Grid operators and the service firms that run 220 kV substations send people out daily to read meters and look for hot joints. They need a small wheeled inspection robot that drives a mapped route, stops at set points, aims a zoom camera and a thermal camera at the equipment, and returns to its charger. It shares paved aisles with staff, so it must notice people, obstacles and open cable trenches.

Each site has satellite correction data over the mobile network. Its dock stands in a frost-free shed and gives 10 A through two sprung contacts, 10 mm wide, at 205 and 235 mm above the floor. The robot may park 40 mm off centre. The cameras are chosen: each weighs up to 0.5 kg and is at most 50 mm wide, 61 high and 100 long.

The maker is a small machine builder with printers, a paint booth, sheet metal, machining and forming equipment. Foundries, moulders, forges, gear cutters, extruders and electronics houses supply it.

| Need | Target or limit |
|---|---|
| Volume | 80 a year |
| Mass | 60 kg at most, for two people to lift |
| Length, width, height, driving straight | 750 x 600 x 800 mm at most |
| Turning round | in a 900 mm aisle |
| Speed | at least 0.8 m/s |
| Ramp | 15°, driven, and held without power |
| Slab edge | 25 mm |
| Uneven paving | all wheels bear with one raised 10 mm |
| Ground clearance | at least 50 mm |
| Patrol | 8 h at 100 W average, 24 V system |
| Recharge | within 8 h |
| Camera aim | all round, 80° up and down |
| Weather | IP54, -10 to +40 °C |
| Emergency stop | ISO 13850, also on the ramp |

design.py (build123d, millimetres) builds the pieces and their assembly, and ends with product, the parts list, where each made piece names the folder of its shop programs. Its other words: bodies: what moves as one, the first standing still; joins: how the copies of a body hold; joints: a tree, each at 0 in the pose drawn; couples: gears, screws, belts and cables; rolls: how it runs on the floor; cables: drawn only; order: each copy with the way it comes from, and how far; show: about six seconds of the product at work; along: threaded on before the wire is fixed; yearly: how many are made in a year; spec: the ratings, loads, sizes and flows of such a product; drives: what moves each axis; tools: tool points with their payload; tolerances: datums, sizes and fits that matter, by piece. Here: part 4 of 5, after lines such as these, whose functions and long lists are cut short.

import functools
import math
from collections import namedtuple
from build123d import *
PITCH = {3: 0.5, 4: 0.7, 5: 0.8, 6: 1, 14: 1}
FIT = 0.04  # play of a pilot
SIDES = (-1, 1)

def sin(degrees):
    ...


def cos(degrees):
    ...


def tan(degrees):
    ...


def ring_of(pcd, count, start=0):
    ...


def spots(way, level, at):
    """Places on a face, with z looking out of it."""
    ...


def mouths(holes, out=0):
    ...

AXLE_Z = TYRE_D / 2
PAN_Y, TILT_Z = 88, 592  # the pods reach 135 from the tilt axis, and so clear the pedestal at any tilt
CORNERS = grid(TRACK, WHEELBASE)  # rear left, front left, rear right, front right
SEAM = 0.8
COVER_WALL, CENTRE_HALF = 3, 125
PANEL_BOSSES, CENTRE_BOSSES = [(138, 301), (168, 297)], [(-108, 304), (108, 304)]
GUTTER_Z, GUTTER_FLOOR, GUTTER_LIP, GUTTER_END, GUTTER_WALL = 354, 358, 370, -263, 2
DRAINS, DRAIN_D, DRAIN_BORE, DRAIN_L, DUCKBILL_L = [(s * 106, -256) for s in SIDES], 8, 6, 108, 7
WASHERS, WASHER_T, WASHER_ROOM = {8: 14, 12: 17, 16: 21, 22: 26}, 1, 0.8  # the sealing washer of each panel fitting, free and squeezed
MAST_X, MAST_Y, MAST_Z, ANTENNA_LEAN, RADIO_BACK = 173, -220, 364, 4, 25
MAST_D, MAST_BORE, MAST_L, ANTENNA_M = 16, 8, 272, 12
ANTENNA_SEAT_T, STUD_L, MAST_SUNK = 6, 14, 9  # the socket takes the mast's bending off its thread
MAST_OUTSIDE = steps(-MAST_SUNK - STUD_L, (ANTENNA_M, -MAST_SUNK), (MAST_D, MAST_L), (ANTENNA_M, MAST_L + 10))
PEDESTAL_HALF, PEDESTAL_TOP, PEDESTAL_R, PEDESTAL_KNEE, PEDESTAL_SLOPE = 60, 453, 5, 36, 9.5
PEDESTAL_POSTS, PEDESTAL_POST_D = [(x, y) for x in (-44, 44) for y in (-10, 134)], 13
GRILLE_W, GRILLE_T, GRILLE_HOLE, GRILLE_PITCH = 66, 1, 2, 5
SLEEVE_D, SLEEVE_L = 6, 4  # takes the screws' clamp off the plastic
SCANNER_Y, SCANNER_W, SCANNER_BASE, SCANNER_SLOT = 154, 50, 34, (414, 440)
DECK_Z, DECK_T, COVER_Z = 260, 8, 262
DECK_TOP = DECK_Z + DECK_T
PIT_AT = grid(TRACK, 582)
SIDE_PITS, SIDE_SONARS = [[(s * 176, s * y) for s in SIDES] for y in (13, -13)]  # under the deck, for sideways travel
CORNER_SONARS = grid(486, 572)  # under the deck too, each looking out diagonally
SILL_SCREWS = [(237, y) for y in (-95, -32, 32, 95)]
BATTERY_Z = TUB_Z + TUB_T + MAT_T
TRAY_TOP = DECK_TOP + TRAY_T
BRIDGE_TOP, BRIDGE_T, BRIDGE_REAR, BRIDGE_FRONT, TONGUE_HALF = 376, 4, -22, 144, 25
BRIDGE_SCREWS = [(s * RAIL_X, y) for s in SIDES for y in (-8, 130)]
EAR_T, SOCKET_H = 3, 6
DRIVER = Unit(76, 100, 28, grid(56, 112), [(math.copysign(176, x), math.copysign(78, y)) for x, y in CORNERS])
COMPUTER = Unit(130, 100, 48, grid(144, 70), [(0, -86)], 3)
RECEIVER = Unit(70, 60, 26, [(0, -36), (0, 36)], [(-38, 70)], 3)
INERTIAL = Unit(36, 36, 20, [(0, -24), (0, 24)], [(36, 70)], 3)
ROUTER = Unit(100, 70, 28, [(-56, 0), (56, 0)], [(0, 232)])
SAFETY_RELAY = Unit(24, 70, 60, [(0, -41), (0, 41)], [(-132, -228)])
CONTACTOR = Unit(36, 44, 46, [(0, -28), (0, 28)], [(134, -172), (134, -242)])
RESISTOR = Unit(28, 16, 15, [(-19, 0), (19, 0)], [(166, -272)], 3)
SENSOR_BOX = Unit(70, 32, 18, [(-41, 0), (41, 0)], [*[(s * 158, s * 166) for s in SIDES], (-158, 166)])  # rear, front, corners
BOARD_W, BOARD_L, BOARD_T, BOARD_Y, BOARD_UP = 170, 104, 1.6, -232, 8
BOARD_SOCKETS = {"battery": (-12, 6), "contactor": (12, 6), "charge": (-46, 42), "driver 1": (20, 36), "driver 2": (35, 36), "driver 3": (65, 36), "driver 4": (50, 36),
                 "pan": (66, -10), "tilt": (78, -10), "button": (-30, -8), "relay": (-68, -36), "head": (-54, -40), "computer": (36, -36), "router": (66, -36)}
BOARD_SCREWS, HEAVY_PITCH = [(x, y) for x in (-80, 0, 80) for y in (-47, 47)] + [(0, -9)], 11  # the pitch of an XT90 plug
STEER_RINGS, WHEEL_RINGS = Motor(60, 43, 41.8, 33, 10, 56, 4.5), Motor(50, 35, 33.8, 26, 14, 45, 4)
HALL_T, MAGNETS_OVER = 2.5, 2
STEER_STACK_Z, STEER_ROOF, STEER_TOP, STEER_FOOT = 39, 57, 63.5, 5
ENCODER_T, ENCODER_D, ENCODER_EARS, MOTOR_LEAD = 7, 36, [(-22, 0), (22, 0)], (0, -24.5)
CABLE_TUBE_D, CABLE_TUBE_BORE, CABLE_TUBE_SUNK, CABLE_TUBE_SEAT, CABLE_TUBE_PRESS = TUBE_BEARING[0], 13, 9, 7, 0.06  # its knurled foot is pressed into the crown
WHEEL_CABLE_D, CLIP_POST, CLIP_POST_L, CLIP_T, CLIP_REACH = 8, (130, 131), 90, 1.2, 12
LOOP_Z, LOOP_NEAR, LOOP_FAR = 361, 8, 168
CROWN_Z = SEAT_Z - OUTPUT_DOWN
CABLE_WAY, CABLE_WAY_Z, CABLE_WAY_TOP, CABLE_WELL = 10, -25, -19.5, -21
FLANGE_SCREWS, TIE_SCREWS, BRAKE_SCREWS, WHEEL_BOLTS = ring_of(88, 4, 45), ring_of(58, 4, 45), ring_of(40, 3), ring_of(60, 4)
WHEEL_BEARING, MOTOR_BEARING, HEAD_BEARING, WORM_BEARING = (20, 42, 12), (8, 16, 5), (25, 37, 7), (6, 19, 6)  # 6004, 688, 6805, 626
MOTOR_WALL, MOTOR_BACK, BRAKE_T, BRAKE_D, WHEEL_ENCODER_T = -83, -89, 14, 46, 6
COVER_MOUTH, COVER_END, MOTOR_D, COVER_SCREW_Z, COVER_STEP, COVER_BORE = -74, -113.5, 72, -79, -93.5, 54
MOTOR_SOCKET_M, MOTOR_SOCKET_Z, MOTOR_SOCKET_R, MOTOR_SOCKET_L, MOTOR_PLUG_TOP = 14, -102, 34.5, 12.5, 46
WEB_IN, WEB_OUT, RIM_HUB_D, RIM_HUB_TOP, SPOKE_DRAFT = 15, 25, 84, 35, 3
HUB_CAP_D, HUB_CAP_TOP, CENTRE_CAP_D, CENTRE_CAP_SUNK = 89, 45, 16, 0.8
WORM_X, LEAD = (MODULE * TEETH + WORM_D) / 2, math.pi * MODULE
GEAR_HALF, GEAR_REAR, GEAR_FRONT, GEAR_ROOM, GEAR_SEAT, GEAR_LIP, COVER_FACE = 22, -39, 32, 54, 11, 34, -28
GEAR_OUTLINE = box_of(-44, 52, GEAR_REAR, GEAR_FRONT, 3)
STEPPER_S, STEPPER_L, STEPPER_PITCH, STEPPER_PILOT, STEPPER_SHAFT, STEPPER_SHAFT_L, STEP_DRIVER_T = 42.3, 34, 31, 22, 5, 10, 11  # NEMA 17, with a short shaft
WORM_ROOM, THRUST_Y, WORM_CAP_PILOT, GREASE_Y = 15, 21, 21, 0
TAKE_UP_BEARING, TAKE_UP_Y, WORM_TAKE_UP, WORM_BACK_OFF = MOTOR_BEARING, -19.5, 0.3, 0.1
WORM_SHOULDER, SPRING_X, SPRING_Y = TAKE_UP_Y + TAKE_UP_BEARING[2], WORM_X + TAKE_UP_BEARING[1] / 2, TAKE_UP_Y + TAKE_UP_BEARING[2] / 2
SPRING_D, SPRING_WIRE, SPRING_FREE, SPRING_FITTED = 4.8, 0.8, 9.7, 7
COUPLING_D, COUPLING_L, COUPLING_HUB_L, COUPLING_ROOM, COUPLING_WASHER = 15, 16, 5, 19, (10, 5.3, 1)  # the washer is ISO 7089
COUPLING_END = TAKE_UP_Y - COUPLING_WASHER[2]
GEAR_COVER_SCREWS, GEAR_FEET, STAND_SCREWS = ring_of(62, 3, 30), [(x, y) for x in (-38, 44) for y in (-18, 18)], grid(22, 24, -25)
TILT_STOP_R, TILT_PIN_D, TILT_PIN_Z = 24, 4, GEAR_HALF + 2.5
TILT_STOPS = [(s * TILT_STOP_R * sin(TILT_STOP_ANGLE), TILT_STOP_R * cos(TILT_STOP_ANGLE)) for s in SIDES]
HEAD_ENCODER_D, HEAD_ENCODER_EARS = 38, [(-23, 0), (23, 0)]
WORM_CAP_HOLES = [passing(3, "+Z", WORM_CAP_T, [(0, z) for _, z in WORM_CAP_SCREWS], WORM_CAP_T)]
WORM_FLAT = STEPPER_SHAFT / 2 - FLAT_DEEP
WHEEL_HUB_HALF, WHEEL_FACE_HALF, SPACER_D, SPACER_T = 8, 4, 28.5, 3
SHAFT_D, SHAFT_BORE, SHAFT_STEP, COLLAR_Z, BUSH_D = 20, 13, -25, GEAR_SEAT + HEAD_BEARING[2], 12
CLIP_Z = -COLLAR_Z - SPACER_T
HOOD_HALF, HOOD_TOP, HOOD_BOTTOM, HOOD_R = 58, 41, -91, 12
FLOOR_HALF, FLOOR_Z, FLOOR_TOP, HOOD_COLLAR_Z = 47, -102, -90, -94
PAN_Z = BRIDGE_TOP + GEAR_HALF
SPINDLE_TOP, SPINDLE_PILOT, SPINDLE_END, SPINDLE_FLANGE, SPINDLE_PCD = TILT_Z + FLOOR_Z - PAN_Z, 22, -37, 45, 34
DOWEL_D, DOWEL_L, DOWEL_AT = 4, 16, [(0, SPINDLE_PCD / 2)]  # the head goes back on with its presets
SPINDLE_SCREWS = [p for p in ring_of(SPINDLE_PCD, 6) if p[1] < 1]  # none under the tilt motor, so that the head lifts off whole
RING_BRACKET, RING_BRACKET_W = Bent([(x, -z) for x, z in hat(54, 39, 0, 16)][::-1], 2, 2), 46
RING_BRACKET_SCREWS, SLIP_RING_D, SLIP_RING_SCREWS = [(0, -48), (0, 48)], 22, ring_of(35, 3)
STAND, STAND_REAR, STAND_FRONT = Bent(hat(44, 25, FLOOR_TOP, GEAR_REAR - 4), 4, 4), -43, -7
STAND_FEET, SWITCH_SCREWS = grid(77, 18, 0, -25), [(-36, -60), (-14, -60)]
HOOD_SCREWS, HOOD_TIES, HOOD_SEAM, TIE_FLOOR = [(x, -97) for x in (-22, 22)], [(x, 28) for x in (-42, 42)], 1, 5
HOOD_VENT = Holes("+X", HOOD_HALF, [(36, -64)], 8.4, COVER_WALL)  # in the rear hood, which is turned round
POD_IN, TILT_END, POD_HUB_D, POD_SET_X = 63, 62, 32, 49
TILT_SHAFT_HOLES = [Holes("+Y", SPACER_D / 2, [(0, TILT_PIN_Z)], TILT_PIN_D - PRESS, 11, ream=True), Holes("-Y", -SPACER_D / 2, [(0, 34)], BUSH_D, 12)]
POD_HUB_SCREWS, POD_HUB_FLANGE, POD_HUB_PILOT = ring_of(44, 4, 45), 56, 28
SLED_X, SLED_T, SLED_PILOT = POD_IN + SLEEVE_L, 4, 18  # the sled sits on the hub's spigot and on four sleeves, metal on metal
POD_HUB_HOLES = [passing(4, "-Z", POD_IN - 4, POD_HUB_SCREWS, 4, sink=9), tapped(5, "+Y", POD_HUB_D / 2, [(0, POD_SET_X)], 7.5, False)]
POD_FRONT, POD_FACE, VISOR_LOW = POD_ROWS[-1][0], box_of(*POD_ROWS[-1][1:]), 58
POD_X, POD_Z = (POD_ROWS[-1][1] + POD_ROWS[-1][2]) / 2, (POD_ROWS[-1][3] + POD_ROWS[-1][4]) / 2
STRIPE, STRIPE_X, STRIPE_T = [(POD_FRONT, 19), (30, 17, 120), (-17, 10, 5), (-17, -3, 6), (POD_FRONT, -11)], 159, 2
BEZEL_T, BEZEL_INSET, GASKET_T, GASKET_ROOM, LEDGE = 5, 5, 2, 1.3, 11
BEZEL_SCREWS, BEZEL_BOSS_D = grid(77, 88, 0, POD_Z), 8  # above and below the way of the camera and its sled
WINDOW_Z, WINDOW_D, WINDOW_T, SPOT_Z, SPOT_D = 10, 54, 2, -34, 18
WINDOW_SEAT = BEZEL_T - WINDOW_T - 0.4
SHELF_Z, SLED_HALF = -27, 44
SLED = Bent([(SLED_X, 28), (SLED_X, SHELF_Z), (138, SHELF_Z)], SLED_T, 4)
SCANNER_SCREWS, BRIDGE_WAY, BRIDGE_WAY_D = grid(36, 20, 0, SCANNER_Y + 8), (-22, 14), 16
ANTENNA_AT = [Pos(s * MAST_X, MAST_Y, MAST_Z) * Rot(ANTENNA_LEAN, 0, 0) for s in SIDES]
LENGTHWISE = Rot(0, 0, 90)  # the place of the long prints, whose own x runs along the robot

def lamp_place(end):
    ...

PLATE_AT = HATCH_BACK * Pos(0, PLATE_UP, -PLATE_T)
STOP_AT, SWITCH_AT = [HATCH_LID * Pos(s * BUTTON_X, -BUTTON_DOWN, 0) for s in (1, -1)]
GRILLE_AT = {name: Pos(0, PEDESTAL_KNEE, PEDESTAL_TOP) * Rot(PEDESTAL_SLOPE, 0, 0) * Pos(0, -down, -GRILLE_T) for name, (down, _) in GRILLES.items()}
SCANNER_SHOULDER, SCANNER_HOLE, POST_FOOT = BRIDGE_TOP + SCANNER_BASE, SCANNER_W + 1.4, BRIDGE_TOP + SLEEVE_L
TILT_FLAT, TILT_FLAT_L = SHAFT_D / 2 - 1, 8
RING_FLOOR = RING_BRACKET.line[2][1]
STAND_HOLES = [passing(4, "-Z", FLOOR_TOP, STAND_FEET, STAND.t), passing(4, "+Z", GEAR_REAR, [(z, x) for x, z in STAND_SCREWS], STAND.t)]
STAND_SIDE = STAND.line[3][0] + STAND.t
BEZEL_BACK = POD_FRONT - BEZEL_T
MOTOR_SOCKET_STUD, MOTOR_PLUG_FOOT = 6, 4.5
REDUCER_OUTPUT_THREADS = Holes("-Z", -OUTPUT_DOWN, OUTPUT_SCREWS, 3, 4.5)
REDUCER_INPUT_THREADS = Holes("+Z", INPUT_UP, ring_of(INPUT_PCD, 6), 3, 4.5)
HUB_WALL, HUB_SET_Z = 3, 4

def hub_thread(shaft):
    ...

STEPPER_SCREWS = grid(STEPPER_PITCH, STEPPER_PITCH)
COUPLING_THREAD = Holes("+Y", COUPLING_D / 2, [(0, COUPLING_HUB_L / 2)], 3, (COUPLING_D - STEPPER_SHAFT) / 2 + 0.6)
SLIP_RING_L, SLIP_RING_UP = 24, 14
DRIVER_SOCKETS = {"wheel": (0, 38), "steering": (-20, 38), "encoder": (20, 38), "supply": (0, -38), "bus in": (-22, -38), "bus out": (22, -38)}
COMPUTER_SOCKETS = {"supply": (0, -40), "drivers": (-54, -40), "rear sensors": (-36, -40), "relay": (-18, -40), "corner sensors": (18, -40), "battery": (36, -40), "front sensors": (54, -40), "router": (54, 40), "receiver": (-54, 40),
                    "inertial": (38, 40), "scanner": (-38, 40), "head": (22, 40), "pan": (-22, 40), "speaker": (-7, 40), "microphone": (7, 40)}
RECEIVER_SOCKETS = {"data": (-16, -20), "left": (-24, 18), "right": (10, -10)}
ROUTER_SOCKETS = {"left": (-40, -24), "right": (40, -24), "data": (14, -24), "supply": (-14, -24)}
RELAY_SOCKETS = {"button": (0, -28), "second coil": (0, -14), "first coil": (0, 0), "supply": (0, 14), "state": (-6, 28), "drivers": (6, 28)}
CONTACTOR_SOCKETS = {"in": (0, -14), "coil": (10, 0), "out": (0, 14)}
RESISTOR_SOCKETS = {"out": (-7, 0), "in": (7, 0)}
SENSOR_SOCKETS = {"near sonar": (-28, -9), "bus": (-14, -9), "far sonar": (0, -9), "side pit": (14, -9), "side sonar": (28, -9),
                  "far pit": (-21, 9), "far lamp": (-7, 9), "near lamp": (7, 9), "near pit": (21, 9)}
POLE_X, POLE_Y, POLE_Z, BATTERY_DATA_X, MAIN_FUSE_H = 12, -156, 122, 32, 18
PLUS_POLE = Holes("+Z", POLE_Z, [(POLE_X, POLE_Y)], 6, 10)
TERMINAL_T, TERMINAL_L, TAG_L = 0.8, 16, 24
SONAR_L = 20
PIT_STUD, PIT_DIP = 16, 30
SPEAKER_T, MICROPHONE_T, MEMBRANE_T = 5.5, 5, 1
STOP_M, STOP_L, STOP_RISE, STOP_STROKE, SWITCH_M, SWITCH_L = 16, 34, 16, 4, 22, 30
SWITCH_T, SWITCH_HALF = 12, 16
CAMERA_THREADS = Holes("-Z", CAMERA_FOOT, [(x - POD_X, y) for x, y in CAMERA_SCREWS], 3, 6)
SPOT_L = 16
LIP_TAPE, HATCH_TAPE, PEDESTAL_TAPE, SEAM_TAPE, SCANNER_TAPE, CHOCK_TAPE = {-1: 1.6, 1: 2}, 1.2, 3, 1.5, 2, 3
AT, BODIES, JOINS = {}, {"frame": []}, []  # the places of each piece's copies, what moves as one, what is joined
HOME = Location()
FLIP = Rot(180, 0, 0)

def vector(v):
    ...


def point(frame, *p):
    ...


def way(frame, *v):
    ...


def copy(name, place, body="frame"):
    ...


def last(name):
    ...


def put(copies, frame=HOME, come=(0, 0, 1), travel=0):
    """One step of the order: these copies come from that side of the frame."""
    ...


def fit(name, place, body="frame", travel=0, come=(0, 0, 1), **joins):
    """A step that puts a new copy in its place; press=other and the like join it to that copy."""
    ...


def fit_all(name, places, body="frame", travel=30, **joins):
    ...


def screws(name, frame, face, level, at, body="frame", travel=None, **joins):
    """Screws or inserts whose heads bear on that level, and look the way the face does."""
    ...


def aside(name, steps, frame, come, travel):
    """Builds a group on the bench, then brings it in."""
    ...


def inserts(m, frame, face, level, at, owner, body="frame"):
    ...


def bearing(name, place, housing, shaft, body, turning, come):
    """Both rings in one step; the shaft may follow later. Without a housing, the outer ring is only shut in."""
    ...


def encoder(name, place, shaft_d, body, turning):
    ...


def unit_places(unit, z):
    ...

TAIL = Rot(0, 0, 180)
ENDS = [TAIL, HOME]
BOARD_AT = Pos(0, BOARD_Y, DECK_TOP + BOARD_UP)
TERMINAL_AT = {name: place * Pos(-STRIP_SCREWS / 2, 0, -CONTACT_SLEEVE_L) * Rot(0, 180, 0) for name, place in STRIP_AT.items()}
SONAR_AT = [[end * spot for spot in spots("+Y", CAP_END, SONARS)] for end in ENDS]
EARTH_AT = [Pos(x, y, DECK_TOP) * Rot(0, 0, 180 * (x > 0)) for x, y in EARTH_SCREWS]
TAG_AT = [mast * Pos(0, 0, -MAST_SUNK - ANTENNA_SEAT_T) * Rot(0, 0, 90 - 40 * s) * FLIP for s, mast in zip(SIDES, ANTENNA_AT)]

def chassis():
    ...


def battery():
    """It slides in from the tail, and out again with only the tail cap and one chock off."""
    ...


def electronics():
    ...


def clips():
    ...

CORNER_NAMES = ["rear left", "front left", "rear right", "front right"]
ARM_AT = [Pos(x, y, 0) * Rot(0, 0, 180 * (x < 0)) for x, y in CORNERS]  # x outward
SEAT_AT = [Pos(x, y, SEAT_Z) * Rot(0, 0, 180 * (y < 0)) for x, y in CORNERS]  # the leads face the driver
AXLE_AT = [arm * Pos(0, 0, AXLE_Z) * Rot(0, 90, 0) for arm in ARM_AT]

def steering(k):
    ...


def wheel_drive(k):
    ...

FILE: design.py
def road_wheel(k):
    at, wheel = AXLE_AT[k], f"{CORNER_NAMES[k]} wheel"
    steps = [fit("Rim", at, wheel), fit("Tyre", at, wheel, 80, press=last("Rim"))]
    return [*aside(wheel, steps, at, (0, 0, 1), 90), screws("Cap screw M6x16", at, "+Z", RIM_HUB_TOP, WHEEL_BOLTS, wheel), fit("Hub cap", at, wheel, 30, snap=last("Rim")),
            fit("Centre cap", at * Pos(0, 0, HUB_CAP_TOP - CENTRE_CAP_SUNK), wheel, 10, glue=last("Hub cap"))]


# ---- Pan and tilt
PAN_AT, HEAD_AT = Pos(0, PAN_Y, PAN_Z), Pos(0, PAN_Y, TILT_Z)
TILT_AT = HEAD_AT * Plane.YZ.location


def coupling_hub(place, body):
    """A hub goes on its shaft, and its set screw bears on the flat."""
    return [fit("Coupling hub", place, body, 15), screws("Set screw M3x5", place, COUPLING_THREAD.way, WORM_FLAT + 5, COUPLING_THREAD.at, body)]

def worm_unit(axis, at, shaft, body, turning):
    """The steps that build one unit on the bench."""
    rotor, down = f"{axis} worm", (0, 0, -1)
    worm = at * Pos(WORM_X, 0, 0) * Rot(-90, 0, 0)
    motor, cap, plate = worm * Pos(0, 0, GEAR_REAR), worm * Pos(0, 0, GEAR_FRONT), at * Pos(0, 0, COVER_FACE) * FLIP
    spring = at * spots("+X", SPRING_X, [(SPRING_Y, 0)])[0]
    steps = [fit("Gear housing", at, body), bearing("Head bearing", at * Pos(0, 0, GEAR_SEAT), last("Gear housing"), f"{shaft}-1", body, turning, -1), fit(shaft, at, turning, 100),
             fit("Spacer ring", at * Pos(0, 0, WHEEL_HUB_HALF), turning, 90, down)]
    steps += [fit("Tolerance ring", at, turning, 80, down, press=last(shaft)), fit("Worm wheel", at, turning, 80, down, press=last("Tolerance ring")), fit("Spacer ring", at * Pos(0, 0, -GEAR_SEAT), turning, 70, down)]
    cover = [fit("Gear cover", at, body), bearing("Head bearing", at * Pos(0, 0, -COLLAR_Z), last("Gear cover"), last(shaft), body, turning, 1)]
    steps += [*aside(f"{axis} cover", cover, at, down, 70), screws("Cap screw M3x12", at, "-Z", COVER_FACE, GEAR_COVER_SCREWS, body),
              fit("Spacer ring", at * Pos(0, 0, CLIP_Z), turning, 60, down), fit("Shaft circlip 25", at * Pos(0, 0, CLIP_Z) * FLIP, turning, 60, snap=last(shaft)),
              *encoder("Head encoder", plate * Rot(0, 0, 180), SHAFT_D - FIT, body, turning), screws("Cap screw M3x8", plate, "+Z", EAR_T, HEAD_ENCODER_EARS, body)]
    driven = [fit("Worm", worm, rotor), bearing("Take-up bearing", worm * Pos(0, 0, TAKE_UP_Y), None, last("Worm"), body, rotor, -1),
              fit("Washer M5", worm * Pos(0, 0, COUPLING_END), rotor, 15, down), *coupling_hub(worm * Pos(0, 0, COUPLING_END) * Rot(0, 180, 0), rotor)]
    driving = [put([copy("Stepper motor", motor, body), copy("Stepper shaft", motor, rotor)]), *coupling_hub(worm * Pos(0, 0, COUPLING_END - COUPLING_L) * Rot(0, 0, -90), rotor)]
    built, screwed_in = aside(f"{axis} worm shaft", driven, worm, down, 80)
    steps += [built, {**screwed_in, "lead": LEAD, "at": point(worm, 0, 0, 0)},
              bearing("Worm bearing", worm * Pos(0, 0, THRUST_Y), None, last("Worm"), body, rotor, 1), fit("Thin nut M5", worm * Pos(0, 0, THRUST_Y + WORM_BEARING[2]), rotor, 20),
              fit("Worm cap", cap, body, 15), screws("Cap screw M3x8", cap, *WORM_CAP_HOLES[0][:3], body),
              fit("Coupling disc", worm * Pos(0, 0, COUPLING_END - COUPLING_L / 2), rotor, 25, down), *aside(f"{axis} motor", driving, motor, down, 30), fit("Stepper driver", motor, body, 10, down),
              screws("Cap screw M3x50", motor, "-Z", -STEPPER_L - STEP_DRIVER_T, STEPPER_SCREWS, body),
              screws("Set screw M5x6", at, "+X", GEAR_OUTLINE[1][0], [(GREASE_Y, 0)], body),
              fit("Worm spring", spring, body, 20), fit("Set screw M6x6", spring * Pos(0, 0, SPRING_FITTED + 6), body, 12)]
    return steps


RING_BRACKET_AT = Pos(0, PAN_Y, BRIDGE_TOP - BRIDGE_T)
SLIP_RING_AT = RING_BRACKET_AT * Pos(0, 0, RING_FLOOR - RING_BRACKET.t)


def pan_tower():
    under, scanner = BRIDGE_TOP - BRIDGE_T, Pos(0, SCANNER_Y, BRIDGE_TOP)
    ring = [fit("Slip ring bracket", RING_BRACKET_AT), put([copy("Slip ring", SLIP_RING_AT), copy("Slip ring rotor", SLIP_RING_AT, "head")], come=(0, 0, -1), travel=40),
            screws("Cap screw M3x8", SLIP_RING_AT, "-Z", -EAR_T, SLIP_RING_SCREWS), fit_all("Nut M3", [SLIP_RING_AT * Pos(x, y, RING_BRACKET.t) for x, y in SLIP_RING_SCREWS]),
            fit("Drive sleeve", SLIP_RING_AT, "head", 20, press="Slip ring rotor-1")]
    steps = [fit("Bridge", HOME), *aside("pan unit", worm_unit("pan", PAN_AT, "Pan spindle", "frame", "head"), HOME, (0, 0, 1), 40),
             screws("Cap screw M4x10", HOME, "-Z", under, [(x, PAN_Y + y) for x, y in GEAR_FEET]), *aside("slip ring", ring, HOME, (0, 0, -1), 120),
             screws("Cap screw M3x5", RING_BRACKET_AT, "-Z", -RING_BRACKET.t, RING_BRACKET_SCREWS), fit("Bridge grommet", Pos(*BRIDGE_WAY, BRIDGE_TOP), travel=12, snap="Bridge-1"),
             fit("Laser scanner", scanner, travel=20), screws("Cap screw M4x10", HOME, "-Z", under, SCANNER_SCREWS), fit("Scanner seal", scanner, travel=50, glue="Laser scanner-1")]
    JOINS.append(["Drive sleeve-1", "Pan spindle-1", "press"])
    return [*aside("pan tower", steps, HOME, (0, 0, 1), 100), screws("Cap screw M5x12", HOME, "+Z", TRAY_TOP + BRIDGE_T, BRIDGE_SCREWS)]


def pod(s):
    side, camera_name, window = ("Right", "Zoom camera", "Glass window") if s > 0 else ("Left", "Thermal camera", "Germanium window")
    turned_round, hub = HEAD_AT * Rot(0, 0, 90 - 90 * s), TILT_AT * Rot(0, 90 - 90 * s, 0)
    eye = HEAD_AT * Pos(s * POD_X, 0, 0)
    face = eye * Plane((0, BEZEL_BACK, 0), x_dir=(-1, 0, 0), z_dir=(0, 1, 0)).location
    core = [fit("Pod hub", hub, "pods"), fit("Cable bush", hub * Pos(0, 0, SLED_X + SLED.t), "pods", 12, press=last("Pod hub"))]
    JOINS.append([last("Pod hub"), f"{side} pod-1", "glue"])
    sled = [fit("Camera sled", turned_round, "pods"), fit(camera_name, eye, "pods", 20), screws("Cap screw M3x8", eye, "-Z", SHELF_Z, CAMERA_THREADS.at, "pods")]
    bezel = [fit("Bezel", face, "pods"), fit(window, face * Pos(0, WINDOW_Z, WINDOW_SEAT), "pods", 10, glue=last("Bezel")),
             fit("Spot lamp", face * Pos(0, SPOT_Z, BEZEL_T), "pods", 25, glue=last("Bezel")), fit("Bezel gasket", face * Pos(0, 0, -GASKET_T), "pods", 20, (0, 0, -1), glue=last("Bezel"))]
    steps = [fit(f"{side} pod", HEAD_AT, "pods"), inserts(3, face, "+Z", 0, BEZEL_SCREWS, last(f"{side} pod"), "pods"),
             fit("Pod stripe", HEAD_AT * Plane.YZ.offset(s * (STRIPE_X + STRIPE_T / 2) - STRIPE_T / 2).location, "pods", 10, (0, 0, s), glue=last(f"{side} pod")),
             {"group": f"{side.lower()} sled", "steps": sled}, {"put": [f"@{side.lower()} sled"], "path": [[s * 10, 0, 0], [0, 170, 0]]},
             fit_all("Spacer sleeve", [hub * spot for spot in spots("-Z", SLED_X, POD_HUB_SCREWS)], "pods", glue=last(f"{side} pod")),
             *aside(f"{side.lower()} hub", core, hub, (0, 0, -1), 15), screws("Countersunk screw M4x12", hub, *POD_HUB_HOLES[0][:3], "pods"),
             fit("Hub seal", hub * Pos(0, 0, HOOD_HALF) * FLIP, "head", 20),
             *aside(f"{side.lower()} bezel", bezel, face, (0, 0, 1), 30), screws("Countersunk screw M3x10", face, "+Z", BEZEL_T, BEZEL_SCREWS, "pods")]
    return [*aside(f"{side.lower()} pod", steps, hub, (0, 0, 1), 40), screws("Set screw M5x6", hub, "+Y", TILT_FLAT + 6, [(0, POD_SET_X)], "pods")]


def head():
    pin = TILT_AT * Pos(0, SHAFT_BORE / 2, TILT_PIN_Z) * Rot(-90, 0, 0)
    unit = [*worm_unit("tilt", TILT_AT, "Tilt shaft", "head", "pods"), fit("Stop pin", pin, "pods", 25, press="Tilt shaft-1"), screws("Cap screw M4x6", TILT_AT, "+Z", GEAR_HALF, TILT_STOPS, "head"),
            fit("Cable bush", TILT_AT * mouths(TILT_SHAFT_HOLES[1])[0], "pods", 12, press="Tilt shaft-1"), fit("Tilt stand", HEAD_AT, "head", 70, (0, 0, -1)), screws("Cap screw M4x10", HEAD_AT, "-Z", GEAR_REAR - STAND.t, STAND_HOLES[1].at, "head")]
    steps = [fit("V-ring", Pos(0, PAN_Y, PEDESTAL_TOP) * FLIP, "head", 50, (0, 0, -1), press="Pan spindle-1"),
             fit("Head dowel", PAN_AT * Pos(*DOWEL_AT[0], SPINDLE_TOP - DOWEL_L / 2), "head", 20, press="Pan spindle-1"), fit("Head floor", HEAD_AT, "head", 20), fit("Floor seal", HEAD_AT, "head", 20, glue="Head floor-1"),
             screws("Cap screw M4x16", HEAD_AT, "+Z", FLOOR_TOP - 5, SPINDLE_SCREWS, "head"), *aside("tilt unit", unit, HOME, (0, 0, 1), 20),
             screws("Cap screw M4x10", HEAD_AT, "+Z", FLOOR_TOP + STAND.t, STAND_FEET, "head"), fit("Head switch", HEAD_AT, "head", 30, (1, 0, 0)),
             screws("Cap screw M3x18", HEAD_AT, "+X", STAND_SIDE + SWITCH_T, SWITCH_SCREWS, "head"), *pod(1), *pod(-1)]
    turned_round = HEAD_AT * TAIL
    front = [fit("Front hood", HEAD_AT, "head"), fit("Upper hood seal", HEAD_AT, "head", 10, (0, -1, 0), glue="Front hood-1"),
             *[fit("Lower hood seal", HEAD_AT * side, "head", 10, (0, -s, 0), glue="Front hood-1") for s, side in ((1, HOME), (-1, Pos(0, HOOD_SEAM - SEAM_TAPE, 0) * TAIL))]]
    vent = turned_round * mouths(HOOD_VENT)[0]
    rear = [fit("Rear hood", turned_round, "head"), inserts(3, turned_round, "-Y", 0, HOOD_TIES, "Rear hood-1", "head"),
            fit("Sealing washer 8", vent, "head", 20), fit("Hood vent", vent, "head", 20), fit("Thin nut M8", vent * Pos(0, 0, -COVER_WALL) * FLIP, "head", 20)]
    for name, group, half in (("rear hood", rear, turned_round), ("front hood", front, HEAD_AT)):
        steps += [*aside(name, group, half, (0, 1, 0), 150), screws("Button screw M3x8", half, "+Y", FLOOR_HALF + COVER_WALL, HOOD_SCREWS, "head")]
    return [*steps, screws("Cap screw M3x10", HEAD_AT, "+Y", TIE_FLOOR, HOOD_TIES, "head", 70)]


# ---- Covers


def lamp_at(end, s):
    x, y, z = lamp_place(end).position
    u, v, _ = way(lamp_place(end), 0, 0, 1)
    return Plane((s * x, y, z), x_dir=(-v, s * u, 0), z_dir=(s * u, v, 0)).location


def cover(name, feet, extras=lambda owner: []):
    """A cover with its inserts and fittings, screwed on from under the deck."""
    steps = [fit(name, HOME), inserts(4, HOME, "-Z", DECK_TOP, feet, last(name)), *extras(last(name))]
    return [*aside(name.lower(), steps, HOME, (0, 0, 1), 140), screws("Cap screw M4x12", HOME, "-Z", DECK_Z, feet)]


def hatch_fittings(hatch):
    return [fit("Name plate", PLATE_AT, travel=10, glue=hatch), fit("Sealing washer 16", STOP_AT, travel=10), fit("Sealing washer 22", SWITCH_AT, travel=10),
            put([copy("Emergency stop button", STOP_AT), copy("Emergency stop head", STOP_AT)], STOP_AT, travel=60),
            fit("Panel nut M16x1", STOP_AT * Pos(0, 0, -COVER_WALL) * FLIP, travel=40), fit("Power button", SWITCH_AT, travel=40), fit("Panel nut M22x1", SWITCH_AT * Pos(0, 0, -COVER_WALL) * FLIP, travel=40),
            fit("Hatch seal", HOME, travel=90, come=(0, 1, 0), glue="Hatch-1")]


def shell():
    steps, feet = [fit("Shell", HOME), fit("Hatch rest", HOME, travel=140, come=(0, 0, -1), glue="Shell-1")], []
    steps += [fit("Upstand", LENGTHWISE, travel=160, come=(0, 0, -1), glue="Shell-1"), fit_all("Spacer sleeve", spots("+Z", BRIDGE_TOP, PEDESTAL_POSTS), travel=40, glue="Upstand-1")]
    for side, s, mast in zip(("Left", "Right"), SIDES, ANTENNA_AT):
        at, radio = [(s * x, y) for x, y in SILL_SCREWS], mast * Pos(0, -RADIO_BACK, 0)
        steps += [fit(f"{side} sill", LENGTHWISE, travel=120, come=(0, s * 0.6, -0.8), glue="Shell-1"), inserts(4, HOME, "-Z", DECK_TOP, at, last(f"{side} sill")),
                  fit(f"{side} antenna seat", mast, travel=140, come=(0, 0, -1), glue="Shell-1"), fit("Mast", mast, travel=60, glue=last(f"{side} antenna seat")),
                  fit("Satellite antenna", mast * Pos(0, 0, MAST_L), travel=20), put([copy("Radio antenna foot", radio), copy("Radio antenna", radio)], radio, travel=50),
                  fit("Earth tag", TAG_AT[s > 0], travel=20),
                  fit_all("Thin nut M12x1", [foot * Pos(0, 0, -ANTENNA_SEAT_T) * FLIP for foot in (mast * Pos(0, 0, -MAST_SUNK - TERMINAL_T), radio)], travel=20)]
        JOINS.append([last("Radio antenna foot"), last(f"{side} antenna seat"), "glue"])
        feet += at
    return [*aside("shell", steps, HOME, (0, 0, 1), 240), screws("Cap screw M4x12", HOME, "-Z", DECK_Z, feet)]


VOICE_AT = {name: place * Pos(0, 0, GRILLE_T - COVER_WALL) for name, place in GRILLE_AT.items()}
PLUG_AT = [Pos(x, y, PEDESTAL_TOP - max(PEDESTAL_KNEE - y + 4, 0) * tan(PEDESTAL_SLOPE)) for x, y in PEDESTAL_POSTS]


def pedestal():
    steps = [fit("Pedestal", LENGTHWISE), fit_all("Spacer sleeve", spots("-Z", POST_FOOT + SLEEVE_L, PEDESTAL_POSTS), glue="Pedestal-1")]
    steps += [fit(f"{name.title()} grille", place, travel=10, glue="Pedestal-1") for name, place in GRILLE_AT.items()]
    for name, place, owner in (("Speaker", "speaker", "Pedestal-1"), ("Microphone membrane", "microphone", "Pedestal-1"), ("Microphone", "microphone", "Microphone membrane-1")):
        steps.append(fit(name, VOICE_AT[place], travel=80, come=(0, 0, -1), glue=owner))
    return [*aside("pedestal", steps, HOME, (0, 0, 1), 140), screws("Button screw M4x12", HOME, "+Z", POST_FOOT + SLEEVE_L, PEDESTAL_POSTS, travel=90), fit_all("Hole plug", PLUG_AT, press="Pedestal-1")]


def covers():
    steps = []
    for end, place in ((-1, "rear"), (1, "front")):
        for side, s in zip(("Left", "Right"), SIDES):
            steps += cover(f"{side} {place} panel", [(s * x, end * y) for x, y in PANEL_BOSSES],
                           lambda panel: [fit("Lamp strip", lamp_at(end, s), travel=10, glue=panel),
                                          fit(f"{place.title()} panel seal", Pos(s * (CENTRE_HALF + SEAM) - HATCH_TAPE * (s > 0), 0, 0), travel=10, come=(-s, 0, 0), glue=panel)])
    steps += [*cover("Nose", CENTRE_BOSSES), fit("Front seal", HOME, travel=110, glue="Nose-1"),
              *[fit(f"{side} rear seal", HOME, travel=130, glue=f"{side} rear panel-1") for side in ("Left", "Right")]]
    steps += [*shell(), fit_all("Drain hose", spots("-Z", GUTTER_FLOOR - 1, DRAINS), travel=DRAIN_L, press="Deck-1")]
    return [*steps, *cover("Hatch", [(x, -y) for x, y in CENTRE_BOSSES], hatch_fittings), fit("Pedestal seal", HOME, travel=110, glue="Upstand-1"), *pedestal()]


FOUR = range(len(CORNERS))
ORDER = [*chassis(), *battery(), *[step for k in FOUR for step in steering(k)], *electronics(), *pan_tower(), *clips(), *covers(), *head(), *[step for k in FOUR for step in wheel_drive(k) + road_wheel(k)]]


# ================================================================ Harness

BEND = 3.2  # bend radius in diameters


def cable(d, *route, finish="black rubber"):
    """Straight runs through the route's corners, rounded off; a name in the route says which body carries what follows."""
    corners, body = [], "frame"
    for item in route:
        if isinstance(item, str):
            body = item
        else:
            corners.append((body, Vector(*item)))
    ways = [(b - a).normalized() for (_, a), (_, b) in zip(corners, corners[1:])]
    through = []
    for (body, p), a, b in zip(corners, ways[:1] + ways, ways + ways[-1:]):
        half, r = math.radians(a.get_angle(b)) / 2, BEND * d
        if half < 0.01:
            through.append([body, vector(p), vector(a)])
        else:
            bend = [(p - a * r * math.tan(half), a), (p + (b - a).normalized() * (r / math.cos(half) - r), (a + b).normalized()), (p + b * r * math.tan(half), b)]
            through += [[body, vector(q), vector(t)] for q, t in bend]
    return {"d": d, "finish": finish, "through": through}


def over(a, b, z, *via):
    """Up from a, along at the height z, and down to b."""
    return [a, (*a[:2], z), *[(x, y, z) for x, y in via], (*b[:2], z), b]


def plugs(unit, sockets, z, k=0):
    return {name: point(unit_places(unit, z)[k], x, y, unit.h + SOCKET_H) for name, (x, y) in sockets.items()}


def pad(name, shift=0):
    x, y = BOARD_SOCKETS[name]
    return point(BOARD_AT, x + shift, y, BOARD_T)


DRIVERS = [plugs(DRIVER, DRIVER_SOCKETS, DECK_TOP, k) for k in FOUR]
PC, RTK, RADIO = plugs(COMPUTER, COMPUTER_SOCKETS, TRAY_TOP), plugs(RECEIVER, RECEIVER_SOCKETS, TRAY_TOP), plugs(ROUTER, ROUTER_SOCKETS, DECK_TOP)
RELAY, PRECHARGE = plugs(SAFETY_RELAY, RELAY_SOCKETS, DECK_TOP), plugs(RESISTOR, RESISTOR_SOCKETS, DECK_TOP)
FIRST, SECOND = [plugs(CONTACTOR, CONTACTOR_SOCKETS, DECK_TOP, k) for k in (0, 1)]
BOXES = [plugs(SENSOR_BOX, SENSOR_SOCKETS, DECK_TOP, k) for k in (0, 1, 2)]
RED, GREY, ORANGE, GREEN = "red rubber", "grey rubber", "orange rubber", "green rubber"
HEAVY_D = 6.5  # one core of 10 mm2, or two of 1.5


def corner_cables(k):
    seat, arm, axle, driver, body = SEAT_AT[k], ARM_AT[k], AXLE_AT[k], DRIVERS[k], f"{CORNER_NAMES[k]} arm"
    (x, y), (sx, sy) = CORNERS[-1], [math.copysign(1, c) for c in CORNERS[k]]
    clip, socket, floor, stud = CLIP_POST[0] - CLIP_REACH, abs(driver["wheel"][0]), CROWN_Z + CABLE_WAY_Z, MOTOR_SOCKET_STUD - MOTOR_SOCKET_R
    held = DECK_TOP + CLIP_POST_L + CLIP_T + WHEEL_CABLE_D / 2
    loop = [(socket, LOOP_FAR, held), (clip, LOOP_FAR, held), (clip, LOOP_NEAR, held), (x - 6, LOOP_NEAR, LOOP_Z), (x, y + 2, LOOP_Z)]
    down = [point(arm, u, 0, z) for u, z in ((0, CROWN_Z + 10), (0, floor), (MOTOR_SOCKET_Z, floor), (MOTOR_SOCKET_Z, AXLE_Z + MOTOR_SOCKET_R + MOTOR_PLUG_TOP))]
    windings = STEER_STACK_Z + STEER_RINGS.stack + STEER_RINGS.turns + HALL_T
    reader = point(seat, *ring_of(ENCODER_D, 1, -60)[0], STEER_TOP + HUB_SET_Z)
    gap = (BRAKE_D + COVER_BORE) / 4
    out = [cable(WHEEL_CABLE_D, driver["wheel"], (*driver["wheel"][:2], held), *[(sx * u, sy * v, z) for u, v, z in loop], body, *down, finish=ORANGE),
           cable(5.5, *over(driver["steering"], point(seat, *MOTOR_LEAD, windings), 352), finish=ORANGE),
           cable(3, driver["encoder"], (*driver["encoder"][:2], reader[2]), reader, finish=GREY),
           cable(3.5, body, *[point(axle, u, 0, z) for u, z in ((1 - gap, MOTOR_WALL + 3), (-gap, MOTOR_BACK + 2), (-gap, MOTOR_SOCKET_Z + 5), (stud, MOTOR_SOCKET_Z - 2))], finish=ORANGE)]
    for s, z in ((1, MOTOR_SOCKET_Z + 2), (-1, MOTOR_SOCKET_Z - 3)):  # the leads of brake and encoder lie round them, so that the cover lifts off
        arc = [(r * cos(angle), s * r * sin(angle)) for r, angle in [(BRAKE_D / 2, 30), *[(gap + 0.3, a) for a in range(50, 171, 20)]]]
        out.append(cable(2, body, *[point(axle, u, v, z) for u, v in [*arc, (stud, 0)]], finish=GREY))
    return out


def sensor_cables(k):
    """At the rear or the front; written as for the front."""
    end, box, s = ENDS[k], BOXES[k], SIDES[k]

    def turned_to(*via):
        return [(s * x, s * y) for x, y in via]

    out = []
    for name, sonar, x, z in (("far sonar", SONAR_AT[k][0], 66, 308), ("near sonar", SONAR_AT[k][1], 78, 303)):
        back = point(sonar, 0, 0, -SONAR_L)
        via = turned_to((140, 143)) if name == "far sonar" else []
        bend = point(sonar, 0, 0, -2 * SONAR_L)
        slack = [bend, (*bend[:2], 120), point(end, x, 215, 120), point(end, x, 215, 245)]  # lets the cap come off
        out.append(cable(3, back, *slack, *over(point(end, x, 157, 245), box[name], z, *via), finish=GREY))
    for name, side, z, via in (("near", 1, 304, [(172, 262), (172, 200)]), ("far", -1, 311, [(-170, 286), (151, 286), (151, 205)])):
        out.append(cable(3, *over(point(end, side * PIT_AT[3][0], PIT_AT[3][1], DECK_Z + PIT_STUD), box[f"{name} pit"], z, *turned_to(*via)), finish=GREY))
    for name, side, z, via in (("near", 1, 301, [(165, 270)]), ("far", -1, 306, [(-160, 281), (157, 281), (157, 200)])):
        lamp = lamp_at(s, s * side)
        out.append(cable(2.5, point(lamp, 0, 0, 0), *over(point(lamp, 0, 0, -18), box[f"{name} lamp"], z, *turned_to(*via)), finish=GREY))
    for name, (x, y), lane, turn in (("side pit", SIDE_PITS[1], 219, 138), ("side sonar", SIDE_SONARS[1], 224, 157)):
        out.append(cable(3, *over(point(end, x, y, DECK_Z + PIT_STUD), box[name], 304, *turned_to((lane, y), (lane, turn))), finish=GREY))
    return out


def corner_sonar_cables():
    """To the third box, whose pit sensors' outlets take sonars too."""
    box, pc = BOXES[2], PC["corner sensors"]
    lanes = [("far sonar", 309, [(-172, -262), (-172, -200), (-165, -150), (-165, 140)]), ("far pit", 304, [(-172, 262), (-172, 200)]),
             ("side sonar", 303, [(172, -262), (172, -141), (120, -141), (120, -29), (-120, -29), (-120, 140)]), ("near pit", 316, [(160, 272), (-137, 272)])]
    out = [cable(3, *over((x, y, DECK_Z + PIT_STUD), box[name], z, *via), finish=GREY) for (x, y), (name, z, via) in zip(CORNER_SONARS, lanes)]
    return [*out, cable(4, box["bus"], (*box["bus"][:2], 322), (-120, 150, 322), (-120, 150, 354), (-120, -100, 354), (*pc[:2], 354), pc, finish=GREY)]


def antenna_cables(s):
    mast, tag, lug, side = ANTENNA_AT[s > 0], TAG_AT[s > 0], EARTH_AT[s > 0], "right" if s > 0 else "left"
    radio, rtk, z, gap = mast * Pos(0, -RADIO_BACK, 0), RTK[side], 333, -207 if s > 0 else -186
    sky, net = point(mast, 0, 0, MAST_OUTSIDE[0][1] - 14), point(radio, 0, 0, -47)
    high, low = point(tag, -TAG_L - 14, 0, 2.4), point(lug, -2 * TERMINAL_L, 0, 2.4)
    return [cable(3, point(mast, 0, 0, MAST_L + 11), sky, (s * 170, -190, sky[2]), (s * 150, -178, z), (s * 112, -178, z), (s * 112, rtk[1], z), (*rtk[:2], z), rtk),
            cable(3, point(radio, 0, 0, -STUD_L), *over(net, RADIO[side], net[2], (s * 158, -228), (s * 158, gap), (s * 112, gap), (s * 112, 180))[1:]),
            cable(3.5, point(tag, -TAG_L, 0, 2.4), high, (*low[:2], high[2]), low, point(lug, -TERMINAL_L, 0, 2.4), finish=GREEN)]


def head_cables():
    def at(*route):
        return [item if isinstance(item, str) else point(HEAD_AT, *item) for item in route]

    front, x, driver_z = SWITCH_SCREWS[1][0] + 6, STAND_SIDE + SWITCH_T / 2, GEAR_REAR - STEPPER_L - STEP_DRIVER_T / 2
    hole = TILT_SHAFT_HOLES[1].at[0][1]
    out = [cable(3.5, "head", point(SLIP_RING_AT, 1.8, 0, SLIP_RING_UP), *at((1.8, 0, -62), (x, 5.5, -62), (x, front, -62))),
           cable(3, "head", point(SLIP_RING_AT, -1.8, 0, SLIP_RING_UP), *at((-1.8, 0, driver_z), (-31.5, 0, driver_z), (-31.5, 22, driver_z), (-STEPPER_S / 2, 22, driver_z)), finish=RED),
           cable(3.5, "head", *at((x, front, -72), (x, WORM_X, driver_z), (STEPPER_S / 2, WORM_X, driver_z)), finish=GREY),
           cable(1, "pods", *at(*[(POD_X, y, WINDOW_Z + r) for y, r in ((72, 23.4), (BEZEL_BACK - 3, 23.4), (BEZEL_BACK, 21.6), (BEZEL_BACK + WINDOW_SEAT, 21.6))])),
           cable(2.5, "head", *at((-STEPPER_S / 2, WORM_X, driver_z), (-31.5, WORM_X, driver_z), (-31.5, WORM_X, -WORM_X), (-31.5, HEAD_ENCODER_D / 2 * cos(45), -HEAD_ENCODER_D / 2 * sin(45))), finish=GREY)]
    for s, half, lens in ((1, 25, 44), (-1, 23, 40)):
        out += [cable(3.5, "head", *at((x + 2 * s, front, -54), (x + 2 * s, 46, -54), (x + 2 * s, 46, 2 * s - 29), "pods", (hole, 1.9 * s, 2 * s - 29), (hole, 1.9 * s, 0), (s * (POD_X - half), 1.9 * s, 0))),
                cable(2.5, "pods", *at((s * POD_X, 76, WINDOW_Z - lens / 2), (s * POD_X, 76, SPOT_Z), (s * POD_X, POD_FRONT - SPOT_L, SPOT_Z)), finish=GREY)]
    return out

def trunk_cables():
    pole, ring, stop, button = BATTERY_Z + POLE_Z, point(SLIP_RING_AT, 0, 0, -SLIP_RING_L), point(STOP_AT, 0, 0, -STOP_L), point(SWITCH_AT, 0, 0, -SWITCH_L)
    pan_x, pan_y = WORM_X - STEPPER_S / 2, PAN_Y + GEAR_REAR - STEPPER_L - STEP_DRIVER_T / 2
    grommet_y = BRIDGE_WAY[1]
    half, drop, lead = HEAVY_PITCH / 2, point(STOP_AT, 0, 0, -STOP_L - 24), point(SWITCH_AT, 0, 0, -SWITCH_L - 18)
    out = [cable(HEAVY_D, *over((POLE_X, POLE_Y, pole + MAIN_FUSE_H), pad("battery", half), 330), finish=RED), cable(HEAVY_D, *over((-POLE_X, POLE_Y, pole), pad("battery", -half), 330)),
           cable(4, *over((BATTERY_DATA_X, POLE_Y, pole + SOCKET_H), PC["battery"], 339), finish=GREY)]
    for name, s, x in (("upper", 1, -42), ("lower", -1, -52)):
        lug = TERMINAL_AT[name]
        start = point(lug, -TERMINAL_L, 0, 2.4)
        out.append(cable(3.5, start, point(lug, -TERMINAL_L - 18, 0, 2.4), (70, -250, start[2]), (x, -195, start[2]),
                         *over((x, POLE_Y, start[2]), pad("charge", 2.5 * s), 306), finish=RED if s > 0 else "black rubber"))
    out += [cable(HEAVY_D, *over(a, b, 342, *via), finish=RED) for a, b, *via in ((pad("contactor", -half), FIRST["in"]), (FIRST["out"], SECOND["in"]), (SECOND["out"], pad("contactor", half)))]
    out += [cable(2.5, *over(PRECHARGE[name], point(Pos(*SECOND[name]), 4.6, 0, 0), z), finish=RED) for name, z in (("in", 334), ("out", 330))]
    out += [cable(4, *over(RELAY["first coil"], FIRST["coil"], 350)), cable(4, *over(RELAY["second coil"], SECOND["coil"], 350)), cable(3, *over(pad("relay"), RELAY["supply"], 345, (-84, -222))),
            cable(3, stop, drop, (20, -250, drop[2]), *over((-96, -246, drop[2]), RELAY["button"], 345)),
            cable(4, button, *over(lead, pad("button"), lead[2], (0, -284), (0, -240))[1:]),
            cable(3, *over(RELAY["state"], PC["relay"], 349), finish=GREY), cable(4, *over(pad("computer"), PC["supply"], 345, (-30, -232))),
            cable(4, *over(pad("router"), RADIO["supply"], 315, (96, -256), (96, 176), (-14, 176)))]
    for k, z, via in ((0, 321, [(-100, -166), (-130, -90)]), (1, 339, [(20, -166), (-104, -156), (-104, -10)]), (2, 324, [(104, -140), (130, -90)]), (3, 324, [(100, -110), (104, -10)])):
        route = over(pad(f"driver {k + 1}"), DRIVERS[k]["supply"], z, *via)
        out.append(cable(HEAVY_D, *route[:-2], (*route[-1][:2], 329), route[-1], finish=RED))
    bus = [(PC["drivers"], DRIVERS[0]["bus in"], 345), *[(DRIVERS[a]["bus out"], DRIVERS[b]["bus in"], 322) for a, b in ((0, 1), (1, 3), (3, 2))], (DRIVERS[2]["bus out"], RELAY["drivers"], 348)]
    out += [cable(4, *over(*run), finish=GREY) for run in bus]
    out += [cable(4, *over(BOXES[0]["bus"], PC["rear sensors"], 346, (-70, -146)), finish=GREY), cable(4, *over(BOXES[1]["bus"], PC["front sensors"], 340, (120, 145), (120, -100)), finish=GREY),
            cable(4, *over(PC["receiver"], RTK["data"], 339), finish=GREY), cable(3, *over(PC["inertial"], point(unit_places(INERTIAL, TRAY_TOP)[0], 0, 0, INERTIAL.h + SOCKET_H), 339), finish=GREY),
            cable(4, *over(PC["router"], RADIO["data"], 339, (54, 160)), finish=GREY), cable(4, *over(PC["scanner"], (0, SCANNER_Y + 8, BRIDGE_TOP), 344, (-38, 130)), finish=GREY),
            cable(4, *over(PC["head"], (22, -10, 310), 339), (5, PAN_Y, 310), (5, PAN_Y, ring[2]), finish=GREY),
            cable(4, *over(pad("head"), (-5, PAN_Y, ring[2]), 312, (-76, -225), (-76, -170), (-94, -140), (-94, 30), (-10, 30))),
            cable(3.5, *over(pad("tilt"), (0, PAN_Y + 3, ring[2]), 316, (76, -30), (76, PAN_Y + 3)), finish=RED),
            cable(3.5, *over(PC["pan"], (-19, grommet_y - 2.5, PAN_Z - 8), 348), (pan_x, pan_y, PAN_Z - 8), finish=GREY),
            cable(3.5, *over(pad("pan"), (-25, grommet_y - 2.5, PAN_Z), 333, (72, -140), (72, -27), (-14, -27)), (pan_x, pan_y, PAN_Z), finish=RED),
            cable(2.5, (-16, PAN_Y - 10, 366), (-36, 66, 364), *over((-36, 40, 360), (-22, grommet_y + 3.5, PAN_Z + 8), 360)[1:], (pan_x, pan_y, PAN_Z + 8), finish=GREY),
            cable(2.5, PC["speaker"], (*PC["speaker"][:2], 400), point(VOICE_AT["speaker"], 0, 0, -20), point(VOICE_AT["speaker"], 0, 0, -SPEAKER_T)),
            cable(2.5, PC["microphone"], (*PC["microphone"][:2], 412), point(VOICE_AT["microphone"], 0, 0, -17), point(VOICE_AT["microphone"], 0, 0, -MEMBRANE_T - MICROPHONE_T))]
    return out


# ================================================================ Product

WHITE, BLACK, DARK, SLATE, BARE = "#f1f2f2 paint", "#1a1b1d paint", "#2d3138 paint", "#3b4658 paint", "aluminium"
SHEET, BAR, SOFT, ANODISED = "aluminium 5052-H32", "aluminium 6061-T6", "black rubber", "black anodised"
MADE = {
    "Deck": (BAR, BLACK), "Tub": (SHEET, BLACK), "Front cap": ("ASA", "#1a1b1d plastic"), "Tail cap": ("ASA", "#1a1b1d plastic"),
    "Upper charging strip": ("brass C360", "nickel"), "Lower charging strip": ("brass C360", "nickel"), "Battery chock": (SHEET, BARE), "Battery mat": ("PET", "white plastic"),
    "Battery pad": ("foam", "dark grey foam"), "Tray": (SHEET, BARE), "Bridge": (SHEET, BARE), "Power board": ("FR4", "green"), "Shell": ("ABS", WHITE),
    "Right sill": ("ASA", "#1a1b1d plastic"), "Left sill": ("ASA", "#1a1b1d plastic"), "Right antenna seat": ("ASA", "white plastic"), "Left antenna seat": ("ASA", "white plastic"),
    "Right rear panel": ("ASA", DARK), "Left rear panel": ("ASA", DARK), "Right front panel": ("ASA", DARK), "Left front panel": ("ASA", DARK), "Hatch": ("ASA", WHITE), "Nose": ("ASA", WHITE),
    "Pedestal": ("ASA", SLATE), "Speaker grille": (SHEET, "#d5d9e0 paint"), "Microphone grille": (SHEET, "#d5d9e0 paint"), "Name plate": ("acrylic", "black plastic"), "Mast": (BAR, ANODISED),
    "Steering housing": (BAR, BARE), "Rotor hub": (BAR, BARE), "Cable tube": (BAR, BARE), "Crown": (BAR, ANODISED), "Leg": (BAR, ANODISED),
    "Hub housing": (BAR, ANODISED), "Axle": ("stainless steel 303", "stainless steel"), "Motor housing": (BAR, ANODISED), "Motor cover": (BAR, ANODISED),
    "Motor shaft": ("stainless steel 303", "stainless steel"), "Rim": ("aluminium A356", BLACK), "Hub cap": ("ASA", "#2a2c2f plastic"), "Right fender": ("ASA", WHITE), "Left fender": ("ASA", WHITE),
    "Gear housing": (BAR, BARE), "Gear cover": (BAR, BARE), "Worm cap": (BAR, BARE), "Spacer ring": (BAR, BARE), "Worm": ("alloy steel 42CrMo4", "steel"), "Worm wheel": ("phosphor bronze", "bronze"),
    "Pan spindle": ("stainless steel 303", "stainless steel"), "Tilt shaft": ("stainless steel 303", "stainless steel"), "Slip ring bracket": (SHEET, BARE), "Head floor": (BAR, WHITE),
    "Tilt stand": (SHEET, BARE), "Front hood": ("ASA", WHITE), "Pod hub": (BAR, "clear anodised aluminium"), "Right pod": ("ASA", WHITE), "Left pod": ("ASA", WHITE), "Pod stripe": ("acrylic", "black plastic"),
    "Bezel": ("ASA", "#1a1b1d plastic"), "Bezel gasket": ("foam", "black foam"), "Camera sled": (SHEET, BARE), "Rear hood": ("ASA", WHITE), "Hatch rest": ("ASA", "white plastic"),
    "Upstand": ("ASA", "white plastic"),
}


def thread(d, z0, z1, male=True, pitch=1):
    return {"male": male, "d": d, "pitch": pitch, "from": [0, 0, z0], "to": [0, 0, z1]}


def threads_of(holes):
    return [{"male": False, "d": holes.d, "pitch": PITCH[holes.d], "from": point(place, 0, 0, 0), "to": point(place, 0, 0, -holes.depth)} for place in mouths(holes)]


def bought(name, material, finish, grams, *threads):
    return {"bought": name, "material": material, "finish": finish, "grams": grams, **({"threads": list(threads)} if threads else {})}


REDUCER = "hollow-shaft strain wave reducer unit, size 17, ratio 100, 24 N m, with output bearing"
GEARBOX = "flat planetary gearbox 68, two stages, 30 to 1, 20 N m, keyed shaft 12"
STEERING_MOTOR = "frameless brushless motor 60 x 10, 24 V, 0.5 N m, with Hall sensors"
WHEEL_MOTOR = "frameless brushless motor 50 x 14, 24 V, 0.42 N m, with Hall sensors"
BRAKE = "slim spring-applied brake 0.5 N m, 24 V, bore 6"
STEPPER = f"stepper motor NEMA 17, 34 long, 0.26 N m, for through screws, short D shaft {STEPPER_SHAFT} x {STEPPER_SHAFT_L}"
COUPLING = f"Oldham coupling {COUPLING_D} x {COUPLING_L}, 0.7 N m, offset to 1 mm"
STEERING_ENCODER, HEAD_ENCODER = "hollow-shaft absolute encoder, 14 bit, bore 17", "hollow-shaft absolute encoder, 17 bit, bore 20"
WHEEL_ENCODER = "magnetic encoder, 1024 lines, with its magnet"
SLIP_RING = "capsule slip ring 22, 4 x 2 A and 100 Mbit Ethernet"
STOP_BUTTON = "low emergency stop button for a 16 mm hole, twist release, 2 NC"
RADIO_ANTENNA = "radio antenna 2.4 and 5 GHz, 5 dBi, with M12 x 1 foot"
STANDARDS = {"Cap screw": "ISO4762", "Button screw": "ISO7380", "Countersunk screw": "ISO10642", "Set screw": "ISO4026", "Thin nut": "ISO4035", "Nut": "ISO4032", "Washer": "ISO7089", "Insert": "INSERT"}
BOUGHT = {
    **{name: {"bought": f"{standard} {name.split()[-1]}", **({} if kind == "Insert" else {"finish": "stainless steel"})} for name in AT for kind, standard in STANDARDS.items() if name.startswith(kind)},
    **{f"{name} bearing {ring} ring": {"bought": f"BEARING {number}"} for name, number in (("Wheel", 6004), ("Motor", 688), ("Head", 6805), ("Worm", 626), ("Take-up", 688), ("Tube", 6803)) for ring in ("outer", "inner")},
    "O-ring": {"bought": "ORING 65x1.5"}, "Head dowel": {"bought": f"ISO2338 {DOWEL_D}x{DOWEL_L}", "finish": "stainless steel"},
    "Stop pin": bought("hardened dowel pin 4 m6 x 20, steel, ISO 8734", "hardened steel, 60 HRC", "ground steel", 2),
    "Steering reducer housing": bought(REDUCER, "alloy steel", "grey steel", 710),
    "Steering reducer output": bought(REDUCER, "bearing steel", "bright steel", 200, *threads_of(REDUCER_OUTPUT_THREADS)),
    "Steering reducer input": bought(REDUCER, "alloy steel", "bright steel", 90, *threads_of(REDUCER_INPUT_THREADS)),
    "Steering motor stator": bought(STEERING_MOTOR, "silicon steel and copper", "copper", 140), "Steering motor rotor": bought(STEERING_MOTOR, "steel with neodymium magnets", "nickel", 54),
    "Steering encoder": bought(STEERING_ENCODER, "aluminium", "black plastic", 13), "Steering encoder hub": bought(STEERING_ENCODER, "steel", "steel", 9, *threads_of(hub_thread(CABLE_TUBE_D))),
    "Wheel gearbox housing": bought(GEARBOX, "steel and aluminium", ANODISED, 450), "Wheel gearbox output": bought(GEARBOX, "alloy steel", "bright steel", 120),
    "Wheel gearbox input": bought(GEARBOX, "alloy steel", "bright steel", 20),
    "Wheel motor stator": bought(WHEEL_MOTOR, "silicon steel and copper", "copper", 114), "Wheel motor rotor": bought(WHEEL_MOTOR, "steel with neodymium magnets", "nickel", 49),
    "Brake": bought(BRAKE, "steel", "zinc steel", 120), "Brake disc": bought(BRAKE, "steel", "dark grey", 12),
    "Wheel encoder": bought(WHEEL_ENCODER, "PBT", "black plastic", 15), "Encoder magnet": bought(WHEEL_ENCODER, "neodymium", "nickel", 0.6),
    "Shaft seal": bought("rotary shaft seal 25 x 40 x 7, type A, nbr", "rubber", SOFT, 12), "V-ring": bought("V-ring seal for a 45 shaft, nbr", "rubber", SOFT, 5),
    "Crown V-ring": bought("V-ring seal for a 54 shaft, nbr", "rubber", SOFT, 6), "Axle cap": bought("rubber-covered sealing end cap 19 x 6, nbr", "rubber", SOFT, 2),
    "Cable bush": bought("rubber cable bush for a 12 mm hole, bore 10", "rubber", SOFT, 0.5), "Tube bush": bought("rubber cable bush for a 13 mm hole, bore 11.5", "rubber", SOFT, 0.5),
    "Motor socket": bought("keyed hybrid motor socket M14 x 1, 3 x 14 A and 12 signal poles, IP67", "brass", "nickel", 16, thread(MOTOR_SOCKET_M, 0, -MOTOR_SOCKET_STUD), thread(MOTOR_SOCKET_M, 3, MOTOR_SOCKET_L)),
    "Motor plug": bought("keyed hybrid motor plug M14 x 1, 3 x 14 A and 12 signal poles, IP67", "brass", "black plastic", 28, thread(MOTOR_SOCKET_M, MOTOR_PLUG_FOOT, MOTOR_SOCKET_L, False)),
    "Cable clip": bought("nylon P-clip 8 mm, 10 wide, M4", "PA6", "black plastic", 0.75),
    "Clip post": bought("hexagon standoff M4, 90 high, with stud", "steel", "zinc steel", 30, thread(4, 0, -8, pitch=0.7), thread(4, CLIP_POST_L, CLIP_POST_L - 8, False, 0.7)),
    "Drain hose": bought("silicone drain hose 8 x 6 with a duckbill end", "silicone", SOFT, 2.9), "Centre cap": bought("self-adhesive domed cap 16", "ABS", "chrome", 0.5),
    "Earth strap": bought("anti-static trailing strap of conductive rubber 20 x 3, with a wire core and a brass eyelet", "rubber", SOFT, 12),
    "Earth tag": bought("bare ring terminal 2.5 mm2, M12", "copper", "tin", 2.5),
    "Tolerance ring": bought("tolerance ring 25 x 10 for a shaft groove of 23.5, slips at 8 N m", "stainless spring steel 301", "stainless steel", 2),
    "Worm spring": bought(f"compression spring DIN 2098, wire {SPRING_WIRE}, outside {SPRING_D}, free length {SPRING_FREE}, 12 N/mm", "spring steel", "bright steel", 0.4),
    **{f"Sealing washer {m}": bought(f"flat sealing washer {m} x {outside} x {WASHER_T}", "rubber EPDM", SOFT, 0.2) for m, outside in WASHERS.items()},
    "Cable seal": bought("slit cable seal for a 13 mm bore, cables 7 to 9", "rubber EPDM", SOFT, 0.9), "Bridge grommet": bought("rubber grommet for a 16 mm hole, 4 mm panel", "rubber EPDM", SOFT, 1.5),
    "Hub seal": bought("lip seal ring 32 x 42 x 4, without spring, nbr", "rubber", SOFT, 4), "Drive sleeve": bought("silicone sleeve 13.4 x 7.4 x 6", "silicone", "grey rubber", 0.5),
    "Deck trim": bought("self-adhesive edge trim for 8 mm sheet", "rubber EPDM", SOFT, 5), "Tray trim": bought("self-adhesive edge trim for 3 mm sheet", "rubber EPDM", SOFT, 4),
    "Stop sleeve": bought("spacer sleeve 10 x 6.4 x 5", "stainless steel", "stainless steel", 1.8), "Contact sleeve": bought("spacer sleeve 5 x 3.2 x 4", "brass", "nickel", 0.4),
    "Hole plug": bought("barbed rubber plug for an 8.4 hole", "rubber EPDM", "#3b4658 plastic", 0.4),
    "Bore circlip 42": bought("bore circlip DIN 472 42 x 1.75, groove 44.5 x 1.85", "spring steel", "blackened steel", 5.4),
    "Shaft circlip 20": bought("shaft circlip DIN 471 20 x 1.2, groove 19 x 1.3", "spring steel", "blackened steel", 1.3),
    "Shaft circlip 25": bought("shaft circlip DIN 471 25 x 1.2, groove 23.9 x 1.3", "spring steel", "blackened steel", 1.9),
    "Key 4x20": bought("round-ended key 4 x 4 x 20, DIN 6885", "steel C45", "bright steel", 2.4),
    "Tyre": bought("hollow semi-pneumatic tyre 220 x 64, block tread, 35 N/mm", "rubber", "#24272a rubber", 680),
    "Stepper motor": bought(STEPPER, "steel and aluminium", "black paint", 212), "Stepper shaft": bought(STEPPER, "stainless steel", "bright steel", 8),
    "Coupling hub": bought(f"set-screw hub, bore {STEPPER_SHAFT}, for {COUPLING}", "aluminium", "aluminium", 2.2, *threads_of(COUPLING_THREAD)),
    "Coupling disc": bought(f"torque disc for {COUPLING}", "acetal (POM)", "black plastic", 0.9),
    "Stepper driver": bought("closed-loop stepper driver for NEMA 17, 24 V 1.5 A, CAN", "aluminium", "blue anodised aluminium", 35),
    "Head encoder": bought(HEAD_ENCODER, "aluminium", "black plastic", 14), "Head encoder hub": bought(HEAD_ENCODER, "steel", "steel", 10, *threads_of(hub_thread(SHAFT_D - FIT))),
    "Slip ring": bought(SLIP_RING, "PBT", "black plastic", 20), "Slip ring rotor": bought(SLIP_RING, "PBT", "black plastic", 5),
    "Battery": bought("LiFePO4 battery 25.6 V 40 Ah, 80 A peak, with protection board, thermistor and charge gauge on CAN", "ABS case", "#2c5aa0 plastic", 9500, *threads_of(PLUS_POLE)),
    "Main fuse": bought("battery terminal fuse 58 V 75 A, M6", "ceramic and copper", "red plastic", 20, thread(PLUS_POLE.d, 0, -8)),
    "Precharge resistor": bought("wirewound resistor 4.7 ohm 25 W in an aluminium case", "aluminium", "gold anodised aluminium", 14),
    "Servo driver": bought("two-axis servo driver 24 V, 2 x 15 A peak, brake output, CAN, two-channel safe torque off and brake control", "aluminium", ANODISED, 260),
    "Computer": bought("fanless computer 12 V 25 W", "aluminium", "grey anodised aluminium", 800), "RTK receiver": bought("dual-antenna RTK receiver 12 V 3 W", "aluminium", "aluminium", 150),
    "Inertial unit": bought("inertial measurement unit 5 V", "aluminium", "orange anodised aluminium", 40), "Router": bought("4G and Wi-Fi router 12 V 5 W", "aluminium", "black paint", 230),
    "Safety relay": bought("two-channel safety relay 24 V, with feedback loop, monitored reset and one on-delayed output", "PA6", "yellow plastic", 130),
